Hello,

We rent machine-tending cells to small machine shops, and we need a six-axis industrial robot arm on a floor stand, with a gripper and a sensor that finds parts in a bin. Our units change hands every few months. They get moved, bumped and driven into their end stops by people who are new to robots. We would take 1,000 a year.

The arm must carry 20 kg, tool included, with the load's centre 150 mm ahead of the tool face. Our cells are drawn for a reach of 1,813 mm from the upright axis to the wrist centre. It must serve machines all round it with no dead sector, swing round its upright axis at 180 °/s or more, and repeat within ±0.1 mm. The gripper should open by 40 mm and hold parts of up to 5 kg. Customers also fit their own tools, so the tool face must be to ISO 9409-1-50 with M6 threads.

The shoulder should stand 900 to 1,150 mm above the floor. The stand may take up 450 mm square, and it goes on our four M20 anchors, which sit on a 290 mm circle on the stand's centre lines. Robot, stand and tool together must stay under 420 kg, and the robot must go on a crane sling. Our own 400 V control cabinets stand beside it and are not part of this order. Coolant and chips are everywhere, so we ask for IP65. The cables to the tool wear fastest, so it must be possible to change them on site without opening a gear room.

We are aiming at a works cost of 18,000 euros without the cabinet. We know that you cast, machine and assemble in your own works, and that you cannot grind gear teeth.

Kind regards,
Fleet purchasing

---

**What the reach does to each joint**

The shoulder axis A2 stands 160 mm ahead of the upright axis A1. The link arm is 780 mm long. The forearm is 860 mm long and lies 150 mm above the elbow axis A3. Reach is 160 + 780 + √(860² + 150²) = 1,813 mm.

The offset lets the wrist's drive shafts pass over the elbow drive. With no offset they would run into it.

At full stretch the load hangs 780 + 873 + 153 + 150 = 1,956 mm from A2, which makes 384 N m. With estimated masses for link, arm, wrist and hose package (28, 45, 10 and 9 kg), A2 must hold about 1,140 N m.

| Axis | Static load, N m | Motor × ratio, before losses | Reducer, N m | Joint rating, N m |
|---|---|---|---|---|
| A1 | none, axis upright | 10 × 121.5 = 1,215 | 980 | 970 |
| A2 | about 1,140 | 10 × 141 = 1,413 | 1,225 | 1,200 |
| A3 | about 390 | 5 × 121 = 605 | 600 | 510 |
| A4 | 59 from the load | 1.6 × 69 = 110 | 120 | 83 |
| A5 | 59 from the load | 1.6 × 69 = 110 | 78 | 78 |
| A6 | none, load on axis | 1.1 × 51 = 56 | 50 | 42 |

A1 and A2 use the same type of motor and pinion, which saves a variant. Main reducers are bought cycloidal units with paired bearings, so each joint needs no further bearing. The wrist reducers bring crossed rollers.

**Choices that shape the arm**

| Question | Taken | Rejected, and why |
|---|---|---|
| Balance A2? | No balancer | A gas spring would add a wearing part. Without it, 1,200 N m is only about 5% over the estimated need, so if the weighed parts need more, a balancer or a larger drive must go in |
| Wrist motors | Two at the elbow's rear, one inside the arm | An A5 motor across the wrist is 178 mm long; the whole fork is 152 mm over its legs |
| Spur gears | Hobbed, then nitrided | Carburised teeth warp in the quench and need grinding, which we would have to buy in against the cost aim |
| A1 end stop | Lug that drags a slider | A fixed 8° post and a 9° lug leave only 343° |
| Tool hose | Sprung retractor and free-turning holder | A fixed loop would leave over 300 mm of slack to snag |

The slider moves 15° each way, so A1 turns through ±185° and no sector is dead.

**Keeping play small without ground teeth**

The A1 and A2 motors sit in bores with 0.3 mm of play. Each is pushed into mesh and drawn back on a dial gauge, which leaves 0.03 mm of backlash. At A1 that is 0.03 / 81 / 27 × 1,813 = 0.025 mm at the wrist. The reducers of A5 and A6 stand after the belts and bevel gears, so they divide the play of those too.

**Three drives through one forearm**

A4 and A5 turn an outer and a middle tube, and A6 a 10 mm shaft inside them. In the fork, bevel gears and two 15 mm toothed belts carry A5 and A6 to the head. This costs many small parts, but it keeps the wrist slim and its motors back from the work.

**Cables and hose**

The arm's cables rise through a 52 mm bore on A1. They are tied near the base floor and again about 510 mm higher, on a riser tube, so half a turn and a little more twists them by 185 / 0.512 = 361° a metre. Ending at the cable tube's top would make about 570°. The thin screened cables are taken to bear 370°, which leaves about 2%, so their maker must confirm it. From there a sleeve loops round A2, climbs the link arm and loops again at the elbow.

The tool hose slides through a retractor with 322 mm of stroke. Its spring, at 0.6 N/mm, pulls with up to (455 − 91) × 0.6 = 218 N. A rotary feed-through carries the cables across A6, so that axis never winds the hose.

**Iron where it stands, aluminium where it swings**

| Pieces | Material | Process, and what it asks |
|---|---|---|
| Base, column | Ductile iron | Sand casting; draft, and 2.5 mm of stock on most machined faces |
| Link arm, arm housing, forearm, fork, head, side covers | Aluminium A356 | Cored sand casting; openings that hold the cores |
| A1 and A2 gears | 31CrMoV9 | Turned, hobbed, nitrided; only bores ground |
| Wrist spur gears | 42CrMo4 | The same, but the A4 wheel's hub is ground too, for its seal |
| Gear case, bearing sleeves | Aluminium 6061-T6 | Turned |
| Stand | Steel S235 | Plate, square tube and strip, welded; top ground afterwards |
| Retractor tube | Aluminium 6063-T6 | Extrusion, sawn and drilled |
| Dress plate, strut | Steel S355 | Laser-cut; the strut is also bent |

At 1,000 a year, sand castings put the metal where it is needed without costly dies. The link arm is one-sided, so both joint faces can be cut in one clamping. Its wall grows from 8 mm to 15 mm at the shoulder and 11 mm at the elbow, because sideways starts bend it there. As a plain box of 124 × 95 × 8 mm, its slimmest part sees about 27 MPa even under A2's full 3,000 N m. That leaves out its rounded corners, the hub openings and fatigue, which must still be calculated.

The stand has four 120 mm posts with webs between them. If one anchor alone took A2's peak and the upright arm's sideways push (centre of mass 1.04 m above A2, so at most 3,000 / 1.04 = 2,900 N), it would pull (3,000 + 2,900 × 1.02) / 0.345 = 17 kN. Anchors and floor must be checked for that.

**When it is driven into its stops**

A1's peak pushes its lug with 2,400 / 0.202 = 11.9 kN. At the 36 × 20 mm root, 64 mm from the contact, that gives 11,900 × 64 / 4,320 = 176 MPa in S355. A run-in at full speed bends the lug, which is screwed on and cheap. A2 and A3 have sleeved steel pins on the link arm that meet bolted blocks. After a hard crash the stop parts are changed. Whether these pins, their blocks, the cast arm and the stand's anchors bear a run-in at full speed is not shown, and must be worked out before release. A4 to A6 have no hard stops; only the controller limits them.

A3's block also keeps the retractor off the main motors. With a fold to −138°, the retractor would meet the A1 motor in the last 12° or so with A2 as drawn, and sooner when the link arm leans further back. The retractor's top lies 325 mm above A3, and the motor's farthest edge 332 mm from A2. They pass at every angle of A2 while 780 × sin(180° + A3) is over 325 + 332 = 657 mm, which means A3 above −122.6°. So the block is wider on that side by one pitch of the reducer's screws, 22.5°, and seven of them hold it. The controller ends the fold at −115°, and the pin meets the block at about −117°.

**Building and servicing it**

1. Weld the stand. Join base, A1 reducer and column, and bolt them down.
2. Add the riser, A1 motor and A2 reducer, then link arm, A2 motor, arm housing and A3 motor.
3. Slide in the gear case with its shafts, then fit forearm, rear motors, fork and head.
4. Fit belts, covers, tool, retractor and connector box.

Each oil room has plugs to fill and drain it. Six foot screws release the retractor, and the hose's cables part at couplings behind the hose plate. Three M12 threads in the column take lifting eyes.

**Check against the brief**

| Target | Verdict |
|---|---|
| 20 kg, 150 mm ahead | To be tested; A2 has only about 5% over its estimated static load |
| Reach 1,813 mm | Met, 1,813 mm |
| No dead sector | Met, 370° of turn |
| 180 °/s about the upright axis | To be tested; A1 is rated 200 °/s, at 4,050 rpm of the motor. Its 3 kW at 10 N m mean 2,865 rpm, so its top speed must be confirmed first |
| ±0.1 mm | To be tested |
| Gripper opens 40 mm | Met, 2 × 22 = 44 mm |
| Holds 5 kg | Not at full speed; at friction 0.15, 2 × 400 × 0.15 = 120 N against 49 N of weight, but at 200 °/s a part 2.17 m out pulls with 5 × 3.49² × 2.17 = 132 N and flies off. Fingers must be shaped to lock each kind of part in; slower moves are to be tested |
| Tool face ISO 9409-1-50, M6 | Met; seven M6 threads on a 50 mm circle, 63 mm spigot, 31.5 mm bore |
| Sensor finds parts in a bin | To be tested; a bought 3D sensor above the gripper looks down at the fingers |
| Shoulder 900 to 1,150 mm | Met, 1,020 mm |
| Stand within 450 mm square, on the anchors | Met, 400 mm; 22 mm holes on the 290 mm circle |
| Under 420 kg | To be tested; estimated at 378 kg |
| Crane sling | To be tested for balance |
| 400 V cabinets | Met; the six axis motors are 400 V |
| IP65 | To be tested |
| Tool cables changed on site | Met; they come off with hose and retractor, and the gear rooms stay shut |
| 18,000 euros | Not costed; shared motors, sand castings and unground teeth serve it |

Weak spots, all still open:

- Bent straight up, the hose's protector ring meets the retractor at about 50° and the hose holder at about 70°, so cell programs must turn the wrist aside. Beginners will not, so the controller must keep A5's bend under 50° wherever A4 points it up at the retractor; after half a turn of A4 that is A5's other bend. How far aside is safe must still be worked out.
- With the link arm laid far back, the folded retractor can still meet the column's rim or the connector box. A block that prevented this would take much more of A3's fold at every angle of A2, so the controller must end the fold sooner there; how much sooner is still to be worked out.
- At the ends of A4 and A5 the hose bends tightly, which it should not do in every cycle. How far both may turn in regular work must be derived from the hose's smallest bend radius.

Open points, not yet in the model that follows:

- To settle before the first hire: A5's limit, A3's limit with the link arm laid far back, how far A4 and A5 may turn in regular work, the link arm's fatigue, the anchor pull, and whether the stops of A2 and A3 bear a run-in at full speed
- To confirm with the makers: the A1 motor's top speed, and the twist that the thin screened cables bear
- To ask of the buyer, whose cabinets hold the controller: whether it can keep limits that change with the pose
- Needed before any kind of part is run at full speed: fingers that lock it in

design.py (build123d, millimetres) builds the pieces and their assembly, and ends with product, the parts list, where each made piece names the folder of its shop programs. Its other words: bodies: what moves as one, the first standing still; joins: how the copies of a body hold; joints: a tree, each at 0 in the pose drawn; stops: copies that meet at the end of a range; couples: gears, screws, belts and cables; followers: pushed along until they touch; springs: their two ends; order: each copy with the way it comes from, and how far; show: about six seconds of the product at work; stands: false if it is held, hung or bolted down; mounted: what a wall, door or bench holds; pushed: stays until it is moved on; yearly: how many are made in a year; spec: the ratings, loads, sizes and flows of such a product; drives: what moves each axis; tools: tool points with their payload; harnesses: wires and cables with their ends, holds and runs, cut to length; tolerances: datums, sizes and fits that matter, by piece. Part 1 of 6:

FILE: design.py
"""Six-axis industrial robot, 20 kg payload and 1813 mm reach, on a pedestal, with hose package and gripper."""

import functools
import math
from bisect import bisect
from itertools import accumulate
from typing import NamedTuple

from build123d import *


X, Y, Z, ORIGIN = Vector(1, 0, 0), Vector(0, 1, 0), Vector(0, 0, 1), Vector(0, 0, 0)
UP = (Align.CENTER, Align.CENTER, Align.MIN)
DOWN = (Align.CENTER, Align.CENTER, Align.MAX)


# ---------------------------------------------------------------- kinds of sizes

def aim(point, way, spin=0):
    """The place at point whose z runs along way."""
    way = Vector(way).normalized()
    lead = Y if abs(way.X) > 0.9 else X
    return Location(Plane(Vector(point), lead - way * lead.dot(way), way)) * Rot(0, 0, spin)


def spot(place, point=ORIGIN):
    return (place * Pos(Vector(point))).position


def heading(place, way=Z):
    return spot(place, way) - place.position


def polar(radius, angle):
    return radius * math.cos(math.radians(angle)), radius * math.sin(math.radians(angle))


def spaced(count, first=0):
    return [first + 360 * k / count for k in range(count)]


def circle(pitch_circle, angles, z=0):
    return [Vector(*polar(pitch_circle / 2, a), z) for a in angles]


def corners(x, y, z=0):
    return [Vector(i * x, j * y, z) for i in (-1, 1) for j in (-1, 1)]


PITCH = {3: 0.5, 4: 0.7, 5: 0.8, 6: 1, 8: 1.25, 10: 1.5, 12: 1.75, 16: 2}
TAP_DRILL = {3: 2.5, 4: 3.3, 5: 4.2, 6: 5, 8: 6.8, 10: 8.5, 12: 10.2, 16: 14}
CLEARANCE = {3: 3.4, 4: 4.5, 5: 5.5, 6: 6.6, 8: 9, 10: 11, 12: 13.5, 16: 17.5}
COUNTERBORE = {3: 6.5, 4: 8, 5: 10, 6: 11, 8: 15, 10: 18, 12: 20}
CAP_HEAD = {3: (5.5, 2.5), 4: (7, 3), 5: (8.5, 4), 6: (10, 5), 8: (13, 6), 10: (16, 8), 12: (18, 10), 16: (24, 14)}  # ISO 4762: head, key
FIT, WIDE_FIT = 0.04, 0.12  # off a pilot that slides in, up to 100 across and beyond
PRESS, SNUG, SHRUNK = 0.02, 0.01, 0.06  # of a bearing in its bore; on a k5 seat, and of the smallest bearings; of a ground hub that is put on hot
STOCK, DRAFT = 2.5, 1.5  # on machined faces of castings; degrees
GASKET_SHEET, GASKET = 1.2, 1  # as cut, and as the screws squeeze it


class Bolts(NamedTuple):
    """A group of screws. Their threads begin at the points, and their heads bear grip further along way."""
    points: list
    way: Vector
    size: int
    length: float
    grip: float
    sunk: float = 0  # depth of the counterbores
    through: float = 0  # thickness of a wall that is tapped through

    def moved(self, place):
        return self._replace(points=[spot(place, p) for p in self.points], way=heading(place, self.way))

    def only(self, keep, packing=0):
        """Some of the screws, longer by what they clamp besides."""
        return self._replace(points=[self.points[k] for k in keep], length=self.length + packing, grip=self.grip + packing)

    @property
    def thread(self):
        return self.through or self.length - self.grip + 2 * PITCH[self.size]

    @property
    def drilled(self):
        return self.through or self.thread + 2.5 * PITCH[self.size]


class Seat(NamedTuple):
    """A machined face that looks along way, and its bores as (diameter, depth), widest first."""
    at: Vector
    way: Vector
    across: float
    bores: tuple = ()
    high: float = 8  # what stands this far above the face is cut away

    def moved(self, place):
        return self._replace(at=spot(place, self.at), way=heading(place, self.way))


class Turned(NamedTuple):
    """A round piece along z from start: its outside and inside as (diameter, up to z)."""
    start: float
    outside: tuple
    inside: tuple = ()
    edge: float = 0.5

    @property
    def end(self):
        return self.outside[-1][1]

    def contour(self, inner=False):
        """Radius and z along the outside or the bore, with every outer corner chamfered."""
        steps, metal = (self.inside, 1) if inner else (self.outside, -1)
        points, z0 = [], self.start
        for k, (d, z1) in enumerate(steps):
            ends = []
            for z, lead, other in ((z0, 1, k - 1), (z1, -1, k + 1)):
                drop = metal * (steps[other][0] - d) / 2 if 0 <= other < len(steps) else 3 * self.edge
                c = min(self.edge, max(round(drop / 3, 1), 0.2)) if drop > 0.3 and d else 0
                ends += [(d / 2 + metal * c, z), (d / 2, z + lead * c)][::lead] if c else [(d / 2, z)]
            points, z0 = points + ends, z1
        return points


class Gear(NamedTuple):
    module: float
    teeth: int
    start: float
    end: float

    @property
    def tip(self):
        return self.module * (self.teeth + 2)

    @property
    def backlash(self):
        return 0.02 * self.module


def pulley_radius(teeth):
    """Over the teeth, for a 5MGT belt."""
    return round(2.5 * teeth / math.pi - 0.57, 2)


class Motor(NamedTuple):
    """A servo motor with brake and resolver: flange at z = 0, shaft toward +z. Sockets are (size, knee, way out)."""
    square: float
    length: float
    spigot: float
    pitch_circle: float
    screw: tuple  # size, length, thickness of the flange
    shaft: tuple  # diameter, length
    tail: tuple  # length and diameter of the round rear part, of its cap, and of the boss on that
    sockets: tuple

    @property
    def bolts(self):
        return Bolts(circle(self.pitch_circle, spaced(4, 45)), -Z, *self.screw)

    def seat(self, across, opening, depth, play=0):
        return Seat(ORIGIN, -Z, across, ((self.spigot + play, SPIGOT_HIGH + 0.5), (opening, depth)))


class MainReducer(NamedTuple):
    """A two-stage cycloidal reducer with three cranks: output face at z = 0, input toward +z."""
    flange: float
    pilot: float
    case_screws: tuple  # pitch circle, count, size, length
    output_screws: tuple  # pitch circle, size, length, grip
    cranks: float  # radius that they stand on
    eccentric: float  # diameter of their needle bearings
    bore: float
    ratio: int

    @property
    def carrier(self):
        return self.pilot - 42

    @property
    def sun(self):
        return self.cranks / (1 + (self.ratio - 1) / RING_PINS)

    @property
    def case_bolts(self):
        pitch_circle, count, size, length = self.case_screws
        return Bolts(circle(pitch_circle, spaced(count, 180 / count), CASE_FLANGE[1]), -Z, size, length, CASE_FLANGE[1] - CASE_FLANGE[0])

    @property
    def output_bolts(self):
        pitch_circle, *screw = self.output_screws
        return Bolts(circle(pitch_circle, [post + a for post in POST_ANGLES for a in (-39, -13, 13, 39)]), -Z, *screw)

    def case_seat(self, across):
        return Seat(Vector(0, 0, CASE_FLANGE[1]), -Z, across, ((self.pilot, CASE_END - CASE_FLANGE[1] + 1),))

    def output_seat(self, across, *bores):
        return Seat(Vector(0, 0, CARRIER_PILOT), Z, across, ((self.carrier, CARRIER_PILOT), *bores))


class WristReducer(NamedTuple):
    """A single-stage cycloidal reducer on a crossed roller bearing: output face at z = 0, input toward +z."""
    flange: tuple  # diameter, from, to
    pilot: float
    length: float
    posts: tuple  # pitch circle, diameter, count
    journal: float
    ratio: int

    @property
    def carrier(self):
        return self.pilot - 14

    @property
    def levels(self):
        """Where the two discs begin, and the carrier's back plate."""
        return 13, 13 + (self.length - 21) / 2, self.length - 8

    @property
    def throw(self):
        return round(0.3 * self.pilot / self.ratio, 1)


# ---------------------------------------------------------------- axes and pose

PEDESTAL_HIGH, SHOULDER_OUT, SHOULDER_UP, LINK_LONG, ELBOW_OFFSET, FOREARM_LONG, FLANGE_OUT = 500, 160, 520, 780, 150, 860, 153
POSE = {"A1": 0, "A2": -109, "A3": 127, "A4": 0, "A5": -12, "A6": 0}
RANGE = {"A1": (-185, 185), "A2": (-185, 65), "A3": (-115, 175), "A4": (-350, 350), "A5": (-130, 130), "A6": (-350, 350)}
BASE = Pos(0, 0, PEDESTAL_HIGH)  # base and column: the mounting face, y to the front
LINK = BASE * Pos(0, SHOULDER_OUT, SHOULDER_UP) * Rot(-90 - POSE["A2"], 0, 0)  # on A2, z toward A3
ARM = LINK * Pos(0, 0, LINK_LONG) * Rot(90 - POSE["A3"], 0, 0) * Pos(0, 0, ELBOW_OFFSET)  # on A4 above A3, y toward the wrist
WRIST = ARM * Pos(0, FOREARM_LONG, 0)
HEAD = WRIST * Rot(-POSE["A5"], 0, 0)  # y toward the flange

# ---------------------------------------------------------------- motors, reducers, bearings

SPIGOT_HIGH, SHAFT_SHOULDER, SEAM = 5, 6, 1
SOCKET = {"M23": (26, 30), "M17": (20, 20), "M12": (14, 12)}  # outside diameter, and length from the knee
MAIN_MOTOR = Motor(116, 245, 95, 130, (8, 25, 12), (19, 40), (0, 0, 20, 42, 0, 0), (("M23", (76, -2, -130), Z), ("M17", (73, 26, -200), Z)))
ELBOW_MOTOR = Motor(104, 222, 80, 115, (8, 25, 12), (19, 40), (34, 100, 10, 76, 5, 44), (("M23", (68, 0, -105), Y), ("M17", (65, 0, -155), Y)))
REAR_MOTOR = Motor(76, 178, 60, 90, (5, 20, 9), (14, 30), (0, 0, 4, 70, 0, 0), (("M17", (56, -16, -162), Z), ("M17", (56, 16, -162), Z)))
A6_MOTOR = Motor(60, 135, 50, 70, (4, 16, 8), (10, 24), (0, 0, 0, 0, 0, 0), (("M17", (0, -14, -130), -Z), ("M17", (0, 14, -130), -Z)))  # inside the arm
KEY = {10: (3, 3, 1.8), 12: (4, 4, 2.5), 14: (5, 5, 3), 19: (6, 6, 3.5), 20: (5, 3, 1.7), 30: (5, 3, 1.7)}  # DIN 6885 by shaft, the low form on tubes: width, height, depth in the shaft
SPRING_PIN, SET_SCREW = (2.5, 16), (4, 4)

RING_PINS, THROW, PIN = 40, 1.2, 5.5
CRANK_ANGLES, POST_ANGLES = spaced(3, 90), spaced(3, 30)
CARRIER_PILOT, CASE_START, CASE_FLANGE, CASE_END = 4, 6, (30, 52), 63
MAIN_BEARINGS, DISC_LEVELS, DISC_THICK, CRANK_GEARS = ((14, 24), (47, 57)), (25, 36), 10, (64, 72)
OUTPUT_SEAL_WIDE = 7  # a radial seal in the case's mouth runs on the carrier, and keeps the oil in
A1_REDUCER = MainReducer(250, 212, (232, 12, 10, 35), (144, 12, 35, 20), 62, 30, 72, 27)
A2_REDUCER = MainReducer(224, 186, (206, 16, 8, 35), (116, 12, 35, 20), 48, 32, 26, 53)
A3_REDUCER = MainReducer(188, 156, (172, 16, 8, 40), (92, 8, 30, 16), 38, 26, 22, 121)
A4_REDUCER = WristReducer((136, 3, 28), 108, 50, (72, 12, 6), 42, 37)
A5_REDUCER = WristReducer((82, 32, 40), 66, 43, (40, 8, 8), 16, 37)
A6_REDUCER = WristReducer((82, 12, 24), 66, 36, (40, 8, 6), 18, 51)
BEARING = {"6800": (10, 19, 5), "6000": (10, 26, 8), "6001": (12, 28, 8), "6804": (20, 32, 7), "6805": (25, 37, 7)}  # all sealed on both sides, with clearance C3

# ---------------------------------------------------------------- pedestal

PLATE_SIDE, FOOT_PLATE_THICK, TOP_PLATE_THICK = 400, 30, 29.5
POST_SIDE, POST_WALL, POST_CORNER, POST_AT, POST_VENT = 120, 6, 12, 92, 6
POST_VENT_AT = Vector(-POST_SIDE / 2, -30, 60)  # for welding
POST_LONG = PEDESTAL_HIGH - FOOT_PLATE_THICK - TOP_PLATE_THICK
WEB_WIDE, WEB_THICK, WEB_AT = 2 * POST_AT - POST_SIDE, 10, 105
ANCHORS, ANCHOR_HOLE = circle(290, spaced(4)), 22  # for M20 floor anchors between the posts

# ---------------------------------------------------------------- base

FOOT_SIDE, FOOT_CORNER, FOOT_THICK = 376, 35, 24
DRUM_RADIUS, DRUM_TOP, DRUM_WALL, BASE_DRAFT = 186, 283, 12, 1.05
NECK_HALF, NECK_TOP, NECK_FACE, WINDOW_HALF, SILL = 127, 250, -204, 108, 20
DECK_UNDER, DECK_BOSS = 226, 92
A1_AT = Pos(0, 0, 234) * Rot(0, 0, 180)
DECK_LOW = A1_AT.position.Z - A1_REDUCER.output_bolts.grip
TUBE_OUTSIDE, TUBE_BORE, TUBE_FLANGE, TUBE_TOP = 60, 52, 84, 381
FOOT_SPOT, BASE_WASHER = (34, 22.5), (30, 17, 3)  # spot face: diameter, level
BASE_BOLTS = Bolts(corners(156, 156), Z, 16, 50, FOOT_SPOT[1] + BASE_WASHER[2], through=TOP_PLATE_THICK)
# the foot has a pin hole beside each bolt; the pedestal has a round pin in one, and a diamond pin in the one across from it
FOOT_PIN_HOLES, BASE_PIN, DIAMOND_LAND = corners(165, 118), (12, 36), 3.5
BASE_PINS = FOOT_PIN_HOLES[1:3]
BASE_SEATS = {"foot": Seat(ORIGIN, -Z, 600), "rim": Seat(Vector(0, 0, DRUM_TOP), Z, 380),
              "deck": A1_REDUCER.output_seat(220, (TUBE_OUTSIDE, 30)).moved(A1_AT),
              "under": Seat(Vector(0, 0, DECK_LOW), -Z, 2 * DECK_BOSS + 10), "back": Seat(Vector(0, NECK_FACE, 125), -Y, 380),
              **{f"bolt {k}": Seat(p + Z * FOOT_SPOT[1], Z, FOOT_SPOT[0], high=3) for k, p in enumerate(BASE_BOLTS.points)}}
# the basin round the A1 reducer drains along a gutter in the deck, and out through the drum's front right
GUTTER_WAY, GUTTER_SPAN, GUTTER_WIDE, WEEP_HOLE = Vector(*polar(1, 60)), (102, 159), 12, 8
GUTTER = [GUTTER_WAY * r + BASE_SEATS["deck"].at for r in GUTTER_SPAN]
WEEP_MOUTH = round(DRUM_RADIUS - GUTTER[1].Z * math.tan(math.radians(BASE_DRAFT)), 1)
WEEP_AT, WEEP_LONG = GUTTER_WAY * WEEP_MOUTH + Z * (GUTTER[1].Z + WEEP_HOLE / 2 + 0.5), WEEP_MOUTH - GUTTER_SPAN[1]
CABLE_TUBE = Turned(DECK_LOW - 6, ((TUBE_FLANGE, DECK_LOW), (TUBE_OUTSIDE - FIT, TUBE_TOP)), ((TUBE_BORE, TUBE_TOP),), 1)
TUBE_BOLTS = Bolts(circle(73, spaced(4, 45), DECK_LOW), -Z, 5, 14, 6)
HANGER_THICK, HANGER_WIDE, HANGER_Y, HANGER_KNEES = 6, 20, -43, (130, 86)
LOWER_GRIP, TIE_ROOM = 58, 13  # the cable set is tied on the axis at this height; from the tie's bridge to the middle of the bundle
HANGER_BOLTS = Bolts([Vector(0, y, DECK_LOW) for y in (-70, -83)], -Z, 5, 16, HANGER_THICK)

# connector box: its own z runs from the joint face to the back, and its y upward
BOX_AT = aim((0, NECK_FACE - GASKET, 125), -Y)
BOX_WIDE, BOX_HIGH, BOX_DEEP, BOX_WALL = 244, 246, 31, 5
BOX_BOLTS = Bolts(corners(100, 113, -GASKET), Z, 5, 35, BOX_DEEP + GASKET - 6, 6)
PANEL_AT, PANEL_SIZE, PANEL_THICK, PANEL_WINDOW = (60, 0), (112, 212), 3, (84, 196)
PANEL_BOLTS = Bolts([Vector(x, y, BOX_DEEP) + Vector(*PANEL_AT) for x in (-50, 50) for y in (-88, 0, 88)], Z, 4, 10, PANEL_THICK + GASKET, through=BOX_WALL)
INLETS = {"data": (36, 80), "gripper": (36, 36), "sensor": (36, -8)}
INLET_HOLE, PLUG_LONG = 24, 72
# the motors' inlet is a round connector to MIL-DTL-5015, shell size 28, with an angled back shell
MOTOR_INLET_AT, MOTOR_CUTOUT, HOUSING_FLANGE, COUPLING_THREAD = (78, 35), 42, (51, 4), (44.5, 1.4, 22, 9)  # flange: square, thick; 1 3/4-18 UNS, from and to
BACK_SHELL, BACK_SHELL_BEND, BACK_SHELL_START, GLAND_LONG = 40, 40, 28, 58
GLAND_AT = aim((0, -BACK_SHELL_BEND, BACK_SHELL_START + BACK_SHELL_BEND), -Y)
HOUSING_BOLTS = Bolts(corners(19.85, 19.85, -PANEL_THICK), Z, 4, 12, PANEL_THICK + HOUSING_FLANGE[1])
BOARD_THICK, BOARD_LEVEL, BOARD_HOLE = 1.6, 20, 3.2
RESOLVER_BOARD_AT, RESOLVER_BOARD_SIZE, RESOLVER_BOARD_HOLES = (-52, 22), (96, 140), [Vector(x, y) for x in (-43, 43) for y in (-65, 0, 65)]
MEMORY_BOARD_AT, MEMORY_BOARD_SIZE, MEMORY_BOARD_HOLES = (-52, -82), (48, 30), [Vector(-19, 0), Vector(19, 0)]
RESOLVER_BOARD, MEMORY_BOARD = (Pos(*at, BOARD_LEVEL) * Rot(0, 180, 0) for at in (RESOLVER_BOARD_AT, MEMORY_BOARD_AT))
# the nets on the boards' sockets, from pin 1
RESOLVER_NETS = {k: (f"{k}_EXC", "EXC_RETURN", f"{k}_SIN", f"{k}_SIN_RETURN", f"{k}_COS", f"{k}_COS_RETURN", f"{k}_TEMP", "GND", "GND") for k in POSE}  # four pairs, and the screen
DATA_NETS, MEMORY_NETS = ("+24V_IN", "GND", "BUS_A", "BUS_B"), ("+3V3", "GND", "SDA", "SCL")
BOARD_BOLTS = Bolts([spot(board, p) for board, holes in ((RESOLVER_BOARD, RESOLVER_BOARD_HOLES), (MEMORY_BOARD, MEMORY_BOARD_HOLES)) for p in holes], -Z, 3, 6, BOARD_THICK)

# A1 stop: the column's lug drags a slider along, so that the axis can pass half a turn. The lug is a blade of ductile steel, which bears the drive's peak
# and bends at about 48 kN: a run-in at full speed and reach, 1.2 kJ, ends within 25 mm. Slider, guide and dowels are stronger, and the lug is then changed.
STOP_AT, STOP_RADIUS, SLIDER_TRAVEL, SLIDER_PLAY = Pos(0, 0, NECK_TOP), 202, 15, 0.2
GUIDE_SIZE, SLIDER_FOOT, SLIDER_POST = (70, 34, 15), (16, 26, 4.8), (8, 20, 35)  # degrees long, wide, high
SLIDER_BACK = (SLIDER_FOOT[0], SLIDER_POST[1], GUIDE_SIZE[2])  # it meets the end of the guide's slot
GUIDE_BOLTS = Bolts(circle(2 * STOP_RADIUS, (243.5, 296.5)), Z, 8, 20, 7, GUIDE_SIZE[2] - 7)
GUIDE_PINS, STOP_PIN = circle(2 * STOP_RADIUS, (238.5, 301.5)), (12, 30)  # half of each pin stands in the casting

# ---------------------------------------------------------------- column

DISC_RADIUS, DISC_UNDER, DISC_TOP = 190, A1_AT.position.Z + CASE_FLANGE[1], 317
DOME = ((138, 322), (112, 345), (102, 372), (84, 383), (0, 391))
GEAR_ROOM, GEAR_ROOM_TOP = 89, 368
BARREL_RADIUS, MOTOR_FACE, A1_MOTOR_FACE, PEDESTAL_RADIUS, TOP_PAD = 123, -20, 400, 62, 647
PINION_TEETH, A1_TEETH, A2_TEETH = Gear(1.5, 24, 36, 54), Gear(1.5, 108, 0, 16), Gear(1.5, 64, 0, 16)
A1_CENTRES, A2_CENTRES = (g.module * (g.teeth + PINION_TEETH.teeth) / 2 for g in (A1_TEETH, A2_TEETH))
# The spur gears run fast ahead of the reducers. They are hobbed from quenched and tempered steel and then nitrided, which needs no quench,
# so the flanks are hard and keep the form that the hob gave them, in place of carburised and ground ones
# Both motors stand in their bores with play. Each is pushed into mesh at the wheel's tightest place and drawn back 0.04 on a dial gauge before
# its screws are tightened, which leaves 0.03 of backlash: a twentieth of a minute of arc at the joint.
MESH_PLAY = 0.3
A1_MOTOR_AT = aim((*polar(A1_CENTRES, 247.5), A1_MOTOR_FACE), -Z, 180)
A2_MOTOR_AT = aim((MOTOR_FACE, SHOULDER_OUT, SHOULDER_UP - A2_CENTRES), X, 180)
A2_OUTPUT, A3_OUTPUT = 120, 100  # the faces that the link arm is bolted to
A2_AT = aim((A2_OUTPUT, SHOULDER_OUT, SHOULDER_UP), -X, 116.25)
A1_WHEEL_AT = Pos(0, 0, A1_MOTOR_FACE - PINION_TEETH.end + 1)
A2_WHEEL_AT = aim((MOTOR_FACE + PINION_TEETH.end - 1, SHOULDER_OUT, SHOULDER_UP), -X)
PINION = Turned(SHAFT_SHOULDER, ((30, PINION_TEETH.start), (PINION_TEETH.tip, PINION_TEETH.end)), ((MAIN_MOTOR.shaft[0], PINION_TEETH.end),))
A1_WHEEL = Turned(0, ((A1_TEETH.tip, A1_TEETH.end),), ((70, 8), (144, A1_TEETH.end)))
A2_WHEEL = Turned(0, ((A2_TEETH.tip, A2_TEETH.end),), ((20, 8), (78, A2_TEETH.end)))
A1_WHEEL_BOLTS, A2_WHEEL_BOLTS = Bolts(circle(84, spaced(8)), Z, 6, 16, 8), Bolts(circle(48, spaced(6)), Z, 6, 16, 8)
END_WASHER = (26, 6.6, 3)
PINION_BOLT = Bolts([Vector(0, 0, MAIN_MOTOR.shaft[1])], Z, 6, 30, PINION_TEETH.end + END_WASHER[2] - MAIN_MOTOR.shaft[1])
TUBE_SEAL, TUBE_SEAL_AT = (60, 75, 8), GEAR_ROOM_TOP + STOCK
# a riser behind the A1 motor carries the cable tube on upward, so that the cable set twists along 512 mm of the axis
RISER, RISER_BORE, RISER_SPAN = 50, 46, (TUBE_TOP + 4, 580)
RISER_GROMMET = Turned(TUBE_TOP + 1, ((TUBE_OUTSIDE + 5, TUBE_TOP + 11),), ((RISER_BORE - 2, RISER_SPAN[0]), (RISER - 1.2, TUBE_TOP + 11)), 0.6)
CABLE_ENTRY = Turned(RISER_SPAN[1] - 10, ((RISER_BORE + 1, RISER_SPAN[1]), (RISER + 4, RISER_SPAN[1] + 4)), ((32, RISER_SPAN[1] + 4),), 1)
OUTRIGGER_AT, OUTRIGGER_THICK = Pos(140, -62, 326), 6
OUTRIGGER_BOLTS = Bolts([Vector(0, -10, 0), Vector(12, 10, 0)], Z, 6, 16, OUTRIGGER_THICK)
TOOLING_HOLES, TOOLING_HOLE = circle(352, (20, 60, 140, 320), DISC_UNDER), 9
POCKET_DRAIN = aim((MOTOR_FACE - STOCK, 124, 356), X)
# the stop lug hangs from a pad under the shoulder, and its own y points down
LUG_THICK, LUG_HEAD, LUG_BLADE, LUG_ROOT = 20, (86, 44), (36, 24, 71), 8  # blade: wide at its root and at its tip, and long; radius at the root
LUG_AT = aim((0, STOP_RADIUS - LUG_THICK / 2, 364), Y)
LUG_BOLTS, LUG_PINS, LUG_PIN = Bolts([Vector(x, 0, 0) for x in (18, 34)], Z, 8, 35, LUG_THICK), [Vector(x, 0, 0) for x in (0, 52)], (16, 40)
LUG_TIP, LUG_SHOE = LUG_HEAD[1] / 2 + LUG_BLADE[2], (4, 3, 18)  # its buffer: thick beside and under the tip, and how far it reaches up
LUG_SEAT, LUG_STOCK = (110, LUG_HEAD[1] + 4), 3.5
# three M12 threads take DIN 580 eyebolts for the sling: in two of the bosses on the disc's rim, and in the top pad
RIM_BOSSES, RIM_BOSS = circle(352, (202.5, 247.5, 292.5), DISC_TOP - 2), 32
LIFTING_THREADS = Bolts([*RIM_BOSSES[::2], Vector(24, SHOULDER_OUT, TOP_PAD)], Z, 12, 20.5, 0)
FILLER_AT, FILLER_BOSS = Vector(A1_MOTOR_AT.position.X, A1_MOTOR_AT.position.Y - PEDESTAL_RADIUS - 3, 356), 22
A1_GAUGE_AT, GAUGE_RIB = Pos(*polar(175, 150), 325), (36, 24, 163)  # rib: wide, high, long
A2_DRAIN_AT = aim((24, 242, 436), Y)
TIE_PLATE_AT, TIE_PLATE_THICK, TIE_PLATE_HIGH = aim((MOTOR_FACE, 56, 530), -X), 4, 40
TIE_PLATE_BOLTS = Bolts([Vector(0, y, 0) for y in (-12, 12)], Z, 5, 14, TIE_PLATE_THICK)
COLUMN_SEATS = {"under": A1_REDUCER.case_seat(390).moved(A1_AT),
                "seal": Seat(Vector(0, 0, TUBE_SEAL_AT), -Z, 90, ((TUBE_SEAL[1], TUBE_SEAL[2]),), STOCK + 0.5),
                "A1 motor": MAIN_MOTOR.seat(184, 42, 20, MESH_PLAY).moved(A1_MOTOR_AT),
                "top": Seat(Vector(12, SHOULDER_OUT, TOP_PAD), Z, 100),
                "outrigger": Seat(spot(OUTRIGGER_AT, (6, 0, 0)), Z, 60),
                "A2 motor": MAIN_MOTOR.seat(168, 42, 30, MESH_PLAY).moved(A2_MOTOR_AT),
                "tie": Seat(TIE_PLATE_AT.position, -X, 76),
                "A2": A2_REDUCER.case_seat(252).moved(A2_AT),
                **{f"boss {k}": Seat(p, Z, RIM_BOSS + 2, high=6) for k, p in enumerate(RIM_BOSSES[::2])},
                "gauge": Seat(A1_GAUGE_AT.position, Z, 20), "drain": Seat(A2_DRAIN_AT.position, Y, 20, high=22)}

# ---------------------------------------------------------------- link arm

# along the link: inner and outer side, half depth, fullness
LINK_ROWS = ((-118, 132, 232, 118, 3), (4, 132, 232, 118, 3), (90, 134, 238, 108, 3), (180, 133, 242, 92, 3), (255, 136, 244, 80, 3),
             (415, 143, 244, 66, 3), (570, 140, 235, 62, 3), (670, 130, 210, 71, 3), (776, 110, 173, 86, 3), (864, 106, 143, 86, 3))
LINK_WALL, LINK_SWELL = 8, (7, 7, 7, 3, 0, 0, 0, 3, 3, 0)  # the wall grows inward toward both hubs, by this much at each row
LINK_A2_AT, LINK_A3_AT = aim((A2_OUTPUT, 0, 0), -X), aim((A3_OUTPUT, 0, LINK_LONG), -X)
# each hub: output face of its reducer, radius of the boss, cover's face, opening, cover's diameter
HUBS = {"A2": (LINK_A2_AT, A2_REDUCER, 90, 233, 144, 172), "A3": (LINK_A3_AT, A3_REDUCER, 72, 173, 112, 144)}
COVER_SLOPE = {"A2": 0, "A3": 19}
HUB_COVER_THICK, HUB_HOLE, HUB_CORED = 3, 48, 22
# the output screws bear on a hard ring, and a dowel clocks each hub
PRESSURE_RINGS, PRESSURE_RING_THICK = {"A2": (138, 92), "A3": (106, 72)}, 5
HUB_BOLTS = {k: r.output_bolts._replace(length=r.output_bolts.length + PRESSURE_RING_THICK, grip=r.output_bolts.grip + PRESSURE_RING_THICK) for k, (_, r, *_) in HUBS.items()}
HUB_PINS = {"A2": (Vector(*polar(42, POST_ANGLES[0])), 10, 28), "A3": (Vector(*polar(33, POST_ANGLES[0])), 8, 28)}  # place, diameter, length
BUFFER, BUFFER_PIN, BUFFER_BOSS = (32, 24), (20, 32), (21, 44)  # diameter and height; of its pin, and how deep that is pressed in; radius and depth of the metal round it
LEDGE = (48, 60, 26)  # under the A2 buffer: along the link, across it, and beyond the buffer
GAUGE_WAY = [spot(Rot(-15, 0, 0), (130.5, y, 112)) for y in (-45, 58)]  # a lane through the ledge, in which the A2 gauge passes
GAUGE_WAY_WIDE = 20
BUFFERS = (Vector(117, 75, 130), Vector(111, 0, LINK_LONG - 121))
CLAMP_OUTSIDE, CLAMP_BORE, CLAMP_WIDE, CLAMP_EAR, CLAMP_FOOT = 48, 27.5, 30, 34, 26
CLAMP_BOLTS = Bolts([Vector(CLAMP_EAR, -CLAMP_FOOT, z) for z in (-8, 8)], Y, 5, 16, 8)
LINK_CLAMPS = [Location(Plane((x + CLAMP_FOOT, -CLAMP_EAR, z), Y, -Z)) for x, z in ((246, 175), (238, 615))]
HUB_COVER_BOLTS = {k: Bolts(circle((opening + cover) / 2, spaced(6)), Z, 4, 12, HUB_COVER_THICK + GASKET) for k, (*_, opening, cover) in HUBS.items()}
HUB_COVER_AT = {k: Pos(x, 0, at.position.Z) * Rot(0, -COVER_SLOPE[k], 0) * aim(ORIGIN, X) for k, (at, _, _, x, *_) in HUBS.items()}
LINK_SEATS = {**{f"{k} inside": r.output_seat(2 * boss + 4, (HUB_HOLE, r.output_bolts.grip + 8)).moved(at) for k, (at, r, boss, *_) in HUBS.items()},
              **{f"{k} cover": Seat(ORIGIN, Z, cover + 12).moved(HUB_COVER_AT[k]) for k, (*_, cover) in HUBS.items()},
              **{f"{k} floor": Seat(spot(at, (0, 0, -r.output_bolts.grip)), X, opening - 4, high=STOCK + 0.5) for k, (at, r, _, _, opening, _) in HUBS.items()},
              **{f"buffer {k}": Seat(p, -X, 44) for k, p in enumerate(BUFFERS)},
              **{f"clamp {k}": Seat(spot(c, (CLAMP_EAR, -CLAMP_FOOT, 0)), X, 64) for k, c in enumerate(LINK_CLAMPS)}}
# a stop block's foot lies under some of its reducer's case screws: reducer, distance of the stop faces, reach, thickness, angle to its middle, by which each face is spread too
# that of A3 ends the fold before the retractor can meet the A1 motor, at any angle of A2
STOP_BLOCKS = {"A2": (A2_REDUCER, 68, 164, 20, 33.75), "A3": (A3_REDUCER, 58, 124, 30, -11.25)}
STOP_SCREWS, STOP_SUNK, STOP_FOOT = {"A2": range(-3, 6), "A3": range(-4, 3)}, 10, 12  # foot: how far it stands beyond the screws

# ---------------------------------------------------------------- arm

REAR_FACE, FRONT_FACE, ARM_RADIUS, ARM_WALL, ARM_MOUTH = -26, 330, 68, 7, 110
# along the arm: lowest and highest point, half width, fullness
BEAM_ROWS = ((REAR_FACE - 6, -51, 47, 86, 7), (100, -46, 46, 85, 6), (230, -46, 46, 83, 5), (280, -49, 49, 76, 3.5), (316, -56, 56, 65, 2.4))
KEEL_ROWS = ((-20, -190, -12, 40, 5), (45, -225, -12, 42, 5), (110, -180, -12, 42, 5), (170, -105, -12, 42, 4), (222, -42, -12, 40, 3))
ELBOW_RADIUS, ELBOW_RIM, ELBOW_RECESS, ELBOW_ROOM = 106, -45, 88, 75
A3_AT = aim((A3_OUTPUT, 0, -ELBOW_OFFSET), -X, -18.5)
A3_MOTOR_AT = aim((MOTOR_FACE, 0, -ELBOW_OFFSET), X, -90)
A3_MOTOR_THREADS = ELBOW_MOTOR.bolts.moved(A3_MOTOR_AT)._replace(through=23)
A3_GEAR_BOLT = Bolts([Vector(0, 0, ELBOW_MOTOR.shaft[1])], Z, 6, 30, A3_OUTPUT - CRANK_GEARS[0] - MOTOR_FACE - ELBOW_MOTOR.shaft[1])
WRIST_PINION_TEETH, WRIST_WHEEL_TEETH = Gear(1, 30, 0, 10), Gear(1, 56, 2, 10)
WRIST_CENTRES = (WRIST_PINION_TEETH.teeth + WRIST_WHEEL_TEETH.teeth) / 2
REAR_MOTORS_AT = {k: aim((side * WRIST_CENTRES, REAR_FACE, 0), Y, 90) for k, side in (("A4", -1), ("A5", 1))}
HATCH_AT, HATCH_SIZE, HATCH_WALL = Vector(0, 128, 69), (104, 214), 14  # the A6 motor is changed through it
HOSE_PLATE_AT = aim((-88, 0, 0), -X)  # its y points down
HOSE_PLATE_BOLTS = Bolts([Vector(y, 28, 0) for y in (200, 256)], Z, 6, 14, 4, through=24)
ARM_CLAMP = Location(Plane((0, 250, -54 - CLAMP_FOOT), Y, -X))
ARM_CLAMP_BOLTS = CLAMP_BOLTS._replace(through=15)
KEEL_HOLE_AT, KEEL_HOLE = Vector(-44, 135, -84), 32
CASE_BOLTS = Bolts(circle(122, (45, 90, 135, 225, 270, 315)), Z, 6, 100, 84).moved(aim((0, FRONT_FACE, 0), Y))
DRIVER_HOLE = 7  # through the forearm's flare, in line with each of these screws
CASE_PIN_AT, CASE_PIN = aim((61, FRONT_FACE, 0), Y), (6, 16)
DRESS_THICK = 6
DRESS_BOLTS = Bolts([Vector(x, y) + HATCH_AT for x in (-45, 45) for y in (-88, 0, 88)], Z, 6, 16, DRESS_THICK + GASKET)
ARM_EARTH_AT = Vector(-34, 284, -54)
ARM_SEATS = {"A3": A3_REDUCER.case_seat(204).moved(A3_AT), "A3 motor": ELBOW_MOTOR.seat(160, 36, 30).moved(A3_MOTOR_AT)._replace(high=STOCK + 0.5),
             "rear": Seat(Vector(0, REAR_FACE, 0), -Y, 0),
             **{k: REAR_MOTOR.seat(0, 30, 24).moved(at) for k, at in REAR_MOTORS_AT.items()},
             "front": Seat(Vector(0, FRONT_FACE, 0), Y, 146, ((ARM_MOUTH, 6),)), "hatch": Seat(HATCH_AT, Z, 250),
             "hose plate": Seat(Vector(-88, 228, -28), -X, 100), "clamp": Seat(spot(ARM_CLAMP, (CLAMP_EAR, -CLAMP_FOOT, 0)), -Z, 36, high=STOCK + 3),
             "earth": Seat(ARM_EARTH_AT, -Z, 30, high=STOCK + 3), "keel": Seat(KEEL_HOLE_AT, -X, 56, ((KEEL_HOLE, 14),))}

# gear case, shafts and forearm: their own z runs along the arm's y
ALONG_ARM = aim(ORIGIN, Y)
CASE_FRONT, GEAR_FLOOR = 400, 373
# the two tubes are located by their front bearing alone: the rear one slides in the gear case, and the A4 tube on its key in the reducer
END_FLOAT = 1
GEAR_CASE = Turned(FRONT_FACE - 4, ((ARM_MOUTH - WIDE_FIT, FRONT_FACE), (2 * ARM_RADIUS, CASE_FRONT), (ARM_MOUTH - WIDE_FIT, CASE_FRONT + 3)),
                   ((A6_MOTOR.spigot, FRONT_FACE + 1.5), (28, GEAR_FLOOR - 7 - END_FLOAT), (32 + PRESS, GEAR_FLOOR), (66, CASE_FRONT + 3)))
PINION_ROOM, SHAFT_HOLE = 42, 20
# the oil stays in the gear room behind five radial seals: bore, outside, width
SHAFT_SEAL, WHEEL_SEAL, MIDDLE_SEAL, INNER_SEAL = (16, 24, 7), (42, 55, 7), (22, 30, 4), (10, 14, 3)
SEAL_JACKET = 0.08  # its oversize
# each side shaft's bearing is kept by a circlip, and a spacer reaches through that to the pinion
SHAFT_SPACER, CIRCLIP, CIRCLIP_GROOVE = (17, 12.1, 3), (29.4, 23.6, 1.2), 1.3
SHAFT_BEARING_END = GEAR_FLOOR - SHAFT_SPACER[2]
SHAFT_BEARING_AT = SHAFT_BEARING_END - BEARING["6001"][2]
SHAFT_SEAL_AT = SHAFT_BEARING_AT - 1 - SHAFT_SEAL[2]
A6_MOTOR_AT = aim((0, GEAR_CASE.start, 0), Y, 90)
WRIST_PINION = Turned(-1, ((17, 0), (WRIST_PINION_TEETH.tip, 10), (22, 22), (17, 23)), ((12, 23),), 0.3)
PINION_END, PINION_WASHER = GEAR_FLOOR + WRIST_PINION.end - WRIST_PINION.start, (16, 4.5, 1.5)
CONNECTING_SHAFT = Turned(5, ((14 - PRESS, 28), (SHAFT_SEAL[0], SHAFT_BEARING_AT), (12 + SNUG, PINION_END - 0.5)), edge=0.3)
CONNECTING_KEYS = {"Sleeve key": (14, 17, 16), "Pinion key": (12, GEAR_FLOOR + 12, 16)}  # shaft, middle, length
WRIST_PINION_BOLT = Bolts([Vector(0, 0, CONNECTING_SHAFT.end)], Z, 4, 8, PINION_END + PINION_WASHER[2] - CONNECTING_SHAFT.end)
# a rear sleeve slides on both keys and floats between the two shoulders, so that its motor pulls straight out
REAR_SLEEVE = Turned(REAR_FACE + SHAFT_SHOULDER + 1, ((22, 27.8),), ((14, 27.8),), 0.3)
# the A6 sleeve is pinned to its shaft and slides on the motor's key; its set screw, reached through a plug, sets the play of the bevel pair
A6_SLEEVE = Turned(GEAR_CASE.start + SHAFT_SHOULDER + 1, ((18, 364),), ((10, 364),), 0.3)
A6_SET_SCREW_AT, A6_SLEEVE_PIN, GEAR_PLUG_ANGLE = aim((-A6_SLEEVE.outside[0][0] / 2, 0, 341), -X), 357.5, -18
A5_WHEEL = Turned(0, ((22.5, 2), (WRIST_WHEEL_TEETH.tip, 10), (30, 13), (22.5, 14)), ((20, 14),), 0.3)
A4_WHEEL = Turned(0, ((42, 2), (WRIST_WHEEL_TEETH.tip, 10), (WHEEL_SEAL[0], 30)), ((32 - PRESS, 7), (MIDDLE_SEAL[1], 30)), 0.3)
A4_WHEEL_AT = GEAR_FLOOR + A5_WHEEL.end
MIDDLE_SEAL_AT, WHEEL_SEAL_AT = A4_WHEEL_AT + 8, CASE_FRONT + 4.5
FORK_FACE, CROSS_AT = -155, -105  # from the wrist centre
A4_AT = aim((0, FOREARM_LONG + FORK_FACE, 0), -Y)
FOREARM_FRONT = FOREARM_LONG + FORK_FACE - A4_REDUCER.flange[2]
APEX = FOREARM_LONG + CROSS_AT
A4_PILOT, A4_INPUT_HUB = (52, 10), 3
A4_INPUT_END = A4_AT.position.Y - A4_REDUCER.length - A4_INPUT_HUB
A4_TUBE = Turned(MIDDLE_SEAL_AT + MIDDLE_SEAL[2] + 1, ((30 + SHRUNK, A4_WHEEL_AT + A4_WHEEL.end), (32, A4_INPUT_END - END_FLOAT), (30 - PRESS, 684)), ((24, 684),), 0.3)
MIDDLE_TRACK = (MIDDLE_SEAL[0] - 0.1, A4_TUBE.start + 2)  # the middle seal runs on a hardened and plunge-ground band of the A5 tube: diameter, up to z
A5_TUBE = Turned(GEAR_FLOOR - 7, ((20 + SNUG, A4_WHEEL_AT + 7), MIDDLE_TRACK, (22, 707), (20 + SNUG, APEX - 29)),
                 ((INNER_SEAL[1], GEAR_FLOOR - 7 + INNER_SEAL[2]), (13, APEX - 39), (14 - PRESS, APEX - 29)), 0.3)
A4_KEY, A5_KEYS = (30, 670, 16), ((20, GEAR_FLOOR + A5_WHEEL.end / 2, 10), (20, APEX - 35, 10))
A6_SHAFT = Turned(GEAR_CASE.start + A6_MOTOR.shaft[1] + 1, ((10, APEX - 17),), edge=0.3)
FOREARM_FLANGE, FOREARM_NECK, FOREARM_WALL = CASE_FRONT + 14, 53, 6
FOREARM_ROWS = ((FOREARM_FLANGE + 18, FOREARM_NECK + 2), (520, 52), (575, 50), (610, 56), (638, ARM_RADIUS - 1), (650, ARM_RADIUS))  # along the arm, radius
A4_CASE_BOLTS = Bolts(circle(122, spaced(8, 22.5), A4_REDUCER.flange[2]), -Z, 5, 30, 19, 6)
FORK_BOLTS = Bolts(circle(82, (62, 90, 118, 242, 270, 298)), -Z, 6, 25, 14, 34)

# ---------------------------------------------------------------- wrist

LEG_INSIDE, LEG_OUTSIDE, LEG_ROUND, LEG_NECK, FORK_FLANGE, FORK_WAIST = 43.5, 76, 52, 36, 56, 30
LEG_BLEND, LEG_EDGE = 70, 7  # radii: from a leg's round end into its neck, and along its inner edge
# the fork's root flows from the round flange into the legs: along the arm, half width, half height, fullness
ROOT_ROWS = ((FORK_FACE - 6, FORK_FLANGE, FORK_FLANGE, 2), (-148, FORK_FLANGE, FORK_FLANGE, 2), (-138, 59, 52, 2.1), (-126, 66, 41, 2.6), (-114, 72, 32, 3.6), (CROSS_AT - 1, 73, FORK_WAIST - 1, 4.5))
HEAD_HALF, HEAD_ROUND, NOSE_RADIUS, NOSE_FACE = 42, 44, 41, 112
A5_FACE = 32  # the A5 reducer reaches into a recess of the head
A5_AT = aim((-A5_FACE, 0, 0), -X)
A6_AT = aim((0, NOSE_FACE + A6_REDUCER.flange[2], 0), -Y)
A5_CASE_BOLTS = Bolts(circle(74, spaced(8, 22.5), A5_REDUCER.flange[1]), Z, 4, 16, 8)
A6_CASE_BOLTS = Bolts(circle(74, spaced(8, 22.5), A6_REDUCER.flange[2]), -Z, 4, 20, 12)
HEAD_BOLTS = Bolts(circle(A5_REDUCER.posts[0], spaced(A5_REDUCER.posts[2])), Z, 5, 45, A5_REDUCER.length - 6, 6)
RING_AT = aim((A5_FACE, 0, 0), X)
BEVEL_BACK, BEVEL_FRONT, SLEEVE_END, PULLEY_SEAT = 28, 17.5, 75, 88  # from where the shafts cross
SMALL_BEVEL, LARGE_BEVEL = (1.25, 20, 6), (1.5, 28, 8)  # module, teeth, face width
BEVEL_PIN, TUBE_BEVEL_BACK, TUBE_BEVEL_HUB = 24.5, 41, 28
BEVEL_SET_SCREW_AT = aim((0, TUBE_BEVEL_HUB / 2, 35), Y)
# the short shafts run in the bearings of their sleeves, or in the smaller ones of the trunnion
# behind the bearing next to each bevel gear, a radial seal keeps the grease from the belts
SLEEVE_SEAL, TRUNNION_SEAL = (12, 22, 7), (12, 16, 3)
SLEEVE_SEAL_AT, TRUNNION_SEAL_AT = (BEVEL_BACK + BEARING[k][2] + 1 for k in ("6000", "6800"))
BEARING_BORES = {k: ((outside - SNUG, BEVEL_BACK + wide), (seal, seal_at + seal_wide), (bore + 2, seal_at + seal_wide + 2), (outside - 3, SLEEVE_END - wide), (outside - SNUG, SLEEVE_END))
                 for k, (bore, seal, seal_wide), seal_at in (("6000", SLEEVE_SEAL, SLEEVE_SEAL_AT), ("6800", TRUNNION_SEAL, TRUNNION_SEAL_AT)) for _, outside, wide in [BEARING[k]]}
SHORT_SHAFTS = {k: Turned(BEVEL_FRONT, ((10 + SNUG, BEVEL_BACK + wide), (SLEEVE_SEAL[0], SLEEVE_END - wide), (10 - PRESS, PULLEY_SEAT - 0.5)), edge=0.3) for k, (*_, wide) in BEARING.items()}
CROSS_SHAFT, TRUNNION_SHAFT = SHORT_SHAFTS["6000"], SHORT_SHAFTS["6800"]
SLEEVE_FLANGE, SHIM = 66, 0.5  # the shim under each sleeve's flange is chosen to set the play of its bevel pair
SLEEVE = Turned(BEVEL_BACK, ((47 - FIT, SLEEVE_FLANGE), (62 - 0.5, 72), (34, SLEEVE_END)), BEARING_BORES["6000"], 0.3)
SLEEVE_BOLTS = Bolts(circle(54, spaced(4, 45), SLEEVE_FLANGE - SHIM), Z, 4, 14, 6 + SHIM)
SUPPORT_AT = 64  # the A5 reducer locates the head, so the support bearing's inner ring slides on the trunnion, clear of its shoulder
TRUNNION = Turned(BEVEL_BACK, ((30 - FIT, HEAD_HALF), (54, HEAD_HALF + 5), (28, SUPPORT_AT - END_FLOAT), (25 - PRESS, SLEEVE_END)), BEARING_BORES["6800"], 0.3)
TRUNNION_BOLTS = Bolts(circle(43, spaced(4, 45), HEAD_HALF), Z, 4, 12, 5)
BEARING_RING = Turned(22, ((A5_REDUCER.pilot - FIT, A5_REDUCER.flange[1]), A5_REDUCER.flange[::2], (50, 42)), ((44, 32), (37 - PRESS, 39), (33, 42)))
PULLEY_KEY = (10, 81.5, 10)
PULLEY_WASHER = (14, 4.5, 0.8)
PULLEY_BOLT = Bolts([Vector(0, 0, CROSS_SHAFT.end)], Z, 4, 8, PULLEY_SEAT + PULLEY_WASHER[2] - CROSS_SHAFT.end)
BELT_AT, BELT_WIDE, BELT_THICK, PULLEY_TEETH = 78.2, 15, 1.7, 28
PULLEY_SPAN = (BELT_AT - 0.2, BELT_AT + BELT_WIDE + 0.2)  # between its flanges
BELT_PLACES = [aim(ORIGIN, side * X) for side in (-1, 1)]
# each belt is 25 longer than its pulleys need, so it goes over their flanges; an idler on its back takes that up, and its eccentric sets the length by 2.7 each way
IDLER_AT, IDLER_WHEEL, IDLER_THROW, IDLER_JOURNAL = Vector(CROSS_AT / 2, 4.3), 32, 2, 20
IDLER_BOLT = Bolts([IDLER_AT + Vector(-IDLER_THROW, 0, LEG_OUTSIDE)], Z, 6, 20, 11, PULLEY_SPAN[1] + 1 - LEG_OUTSIDE - 11)
CROSS_PLACES = {"A5": aim((0, CROSS_AT, 0), -X), "A6": aim((0, CROSS_AT, 0), X)}
# each cover is a dome over A5 and a lower ridge over the belt: how deep, and the radius of the edge outside and inside
COVER_DOME, COVER_RIDGE, COVER_WALL, COVER_OPENING, COVER_STOCK = (38, 22, 12), (26, 19, 8), 5, (41, 27.5), 1.5  # opening: the radii of its two ends
COVER_AT = [aim((side * (LEG_OUTSIDE + GASKET), 0, 0), side * X) for side in (-1, 1)]
COVER_BOLTS = Bolts([*circle(94, (-70, 0, 70), -GASKET), *(Vector(-72, y, -GASKET) for y in (-31.5, 31.5))], Z, 3, 20, 14)

# each head lies in a scallop of the cover's edge, which stands a little further out
COVER_SCALLOP, COVER_SCALLOPS = 10, [*circle(97, (-70, 0, 70)), *(Vector(-72, y) for y in (-33, 33))]
SCALLOP_PADS, SCALLOP_WALL = COVER_SCALLOPS[-2:], 2  # the ridge's wall bulges inward behind its two scallops
LEG_RECESS = LEG_OUTSIDE - A5_FACE - A5_REDUCER.flange[1]
A5_GAUGE_AT, GAUGE_LUG = aim((-LEG_INSIDE - 16, 60, 0), -X), (18, 22, 16)  # lug on the left leg: across, forward, high
# the gauges of A4 and A6 stand on bars, which are screwed to a pad on the forearm's left and on the head's right
GAUGE_BAR, GAUGE_PAD = (14, 6, 6), (18, 30)  # bar: wide, thick, how far it runs past its holes; pad: wide, long
GAUGE_BAR_BOLTS = Bolts([Vector(x, 0, 0) for x in (-57, -43)], Z, 4, 12, GAUGE_BAR[1])
GAUGE_BARS_AT = {"A4": aim((-ARM_RADIUS - 1, FOREARM_LONG + FORK_FACE + 5, 0), -X), "A6": aim((NOSE_RADIUS + 2, 142, 0), X)}
GAUGE_PADS = {k: Seat(sum(GAUGE_BAR_BOLTS.points, ORIGIN) / 2, Z, 40).moved(at) for k, at in GAUGE_BARS_AT.items()}
# a bar under the head's nose ends the swing of the hose swivel; its own y points back
SWIVEL_STOP_AT, SWIVEL_STOP_SPAN, SWIVEL_STOP_SIZE, SWIVEL_STOP_PAD = aim((0, 96, -NOSE_RADIUS - 2), -Z), (-64, 14), (24, 6), 28  # size: wide, thick; pad: long
SWIVEL_STOP_BOLTS = Bolts(corners(6, 8), Z, 4, 12, SWIVEL_STOP_SIZE[1])
FORK_SEATS = {"rear": Seat(Vector(0, FORK_FACE, 0), -Y, 124, ((A4_PILOT[0], A4_PILOT[1] + 1), (48, 50))),
              **{f"leg {side}": Seat(Vector(side * LEG_OUTSIDE, 0, 0), side * X, 310, ((A5_REDUCER.flange[0] + 1, LEG_RECESS), (A5_REDUCER.pilot, 34))) for side in (-1, 1)},
              **{f"cross {side}": Seat(Vector(side * LEG_OUTSIDE, CROSS_AT, 0), side * X, 0, ((62, LEG_OUTSIDE - SLEEVE_FLANGE + SHIM), (47, LEG_OUTSIDE))) for side in (-1, 1)},
              "gauge": Seat(A5_GAUGE_AT.position, -X, 14)}
HEAD_SEATS = {"left": Seat(Vector(-HEAD_HALF, 0, 0), -X, 96, ((A5_REDUCER.pilot + 2, HEAD_HALF - A5_FACE), (24, 27))), "right": Seat(Vector(HEAD_HALF, 0, 0), X, 96, ((30, 58),)), "gauge": GAUGE_PADS["A6"],
              "stop": Seat(spot(SWIVEL_STOP_AT), -Z, 42),
              "nose": Seat(Vector(0, NOSE_FACE, 0), Y, 92, ((A6_REDUCER.pilot, A6_REDUCER.length - A6_REDUCER.flange[2] + 1), (62, NOSE_FACE - SLEEVE_FLANGE + SHIM), (47, NOSE_FACE - BEVEL_BACK + 1)))}

# tool flange to ISO 9409-1-50-7-M6; its own z runs from the reducer's output face to the tool
FLANGE_AT = aim(A6_AT.position, Y)
FLANGE_THICK = FLANGE_OUT - A6_AT.position.Y
TOOL_FLANGE = Turned(-1.5, ((63 - FIT, FLANGE_THICK),), ((A6_REDUCER.carrier, 0), (16, FLANGE_THICK - 6), (31.5, FLANGE_THICK)))
FLANGE_BOLTS = Bolts(circle(44, spaced(8, 22.5)), Z, 4, 16, 9, FLANGE_THICK - 9)
FLANGE_PIN_AT, FLANGE_PIN = circle(50, [270], FLANGE_THICK)[0], (6, 16)
FLANGE_THREADS = Bolts(circle(50, spaced(8, 270)[1:], FLANGE_THICK), Z, 6, 12, 5, 7)

# ---------------------------------------------------------------- tool; its own z runs from the flange forward, and its y down

TOOL = aim((0, FLANGE_OUT, 0), Y)
# The tool's cables cross A6 in a rotary feed-through, whose two faces are to ISO 9409-1-50. Its ring turns freely and carries the hose holder,
# so A6 never winds the hose, and the holder swings to where the hose pulls it
TOOL_RECESS, SWIVEL_LONG, SWIVEL_SWING = 3, 43, 135
SWIVEL_ROTOR = Turned(-TOOL_RECESS, ((72, 9), (70, 30), (80, SWIVEL_LONG - TOOL_RECESS), (63 - FIT, SWIVEL_LONG)), ((63, 0), (24, SWIVEL_LONG)))
SWIVEL_RING = Turned(9.1, ((100, 29.9),), ((70.1, 29.9),))
SWIVEL_LUG = 58  # the ring's lug reaches this far from the axis
SWIVEL_SOCKETS = {k: Rot(0, 0, a) * aim((0, -SWIVEL_RING.outside[0][0] / 2, 19.5), -Y) for k, a in (("gripper", 31), ("sensor", 52))}
SWIVEL_LEADS = {k: Rot(0, 0, a) * aim((SWIVEL_ROTOR.outside[2][0] / 2, 0, 35), X) for k, a in (("gripper", 15), ("sensor", -15))}
ADAPTER = TOOL * Pos(0, 0, SWIVEL_LONG)
TOOL_PLATE_SIZE, TOOL_PLATE_THICK, TOOL_POST, TOOL_POST_TOP = (72, 108), 12, 26, 124
GRIPPER_PINION = 16
GRIPPER_SIZE, JAW_SIZE, JAW_STROKE = (64, 112, 52), (28, 24, 20), 22
GRIPPER_BOLTS = Bolts(corners(22, 40, TOOL_PLATE_THICK), Z, 6, 25, 14, GRIPPER_SIZE[2] - 14, TOOL_PLATE_THICK + TOOL_RECESS)
GRIPPER_FRONT = TOOL_PLATE_THICK + GRIPPER_SIZE[2]
GRIPPER_SOCKET = aim((GRIPPER_SIZE[0] / 2, 20, 46), X)
JAW_AT = [Rot(0, 0, a) * Pos(0, 38, GRIPPER_FRONT) for a in (0, 180)]
FINGER_THICK = 6
JAW_STEP = 2.5  # the finger's heel stands on it
FINGER_OUTLINE = ((-12, JAW_STEP), (12, JAW_STEP), (13, 22), (34, 62), (38, 104), (30, 104), (28, 94), (14, 100), (10, 88), (25, 78), (24, 66), (6, 36), (-12, 24))  # across, forward
FINGER_BOLTS = Bolts([Vector(-FINGER_THICK / 2, y, 13) for y in (-6, 6)], X, 6, 16, FINGER_THICK)
# the sensor's rail is an open truss in the tool's middle plane: forward from the tool plate, and up from the axis
RAIL_THICK = 10
RAIL_AT = Location(Plane((-RAIL_THICK / 2, ADAPTER.position.Y + TOOL_PLATE_THICK, 0), Y, X))
RAIL_OUTLINE = ((0, 62), (18, 62), (44, 78), (68, 76), (104, 78), (142, 104), (126, 130), (86, 130), (78, TOOL_POST_TOP), (0, TOOL_POST_TOP))
RAIL_WINDOW = ((20, 82), (42, 94), (68, 88), (101, 89), (128, 107), (122, 112), (20, 112))
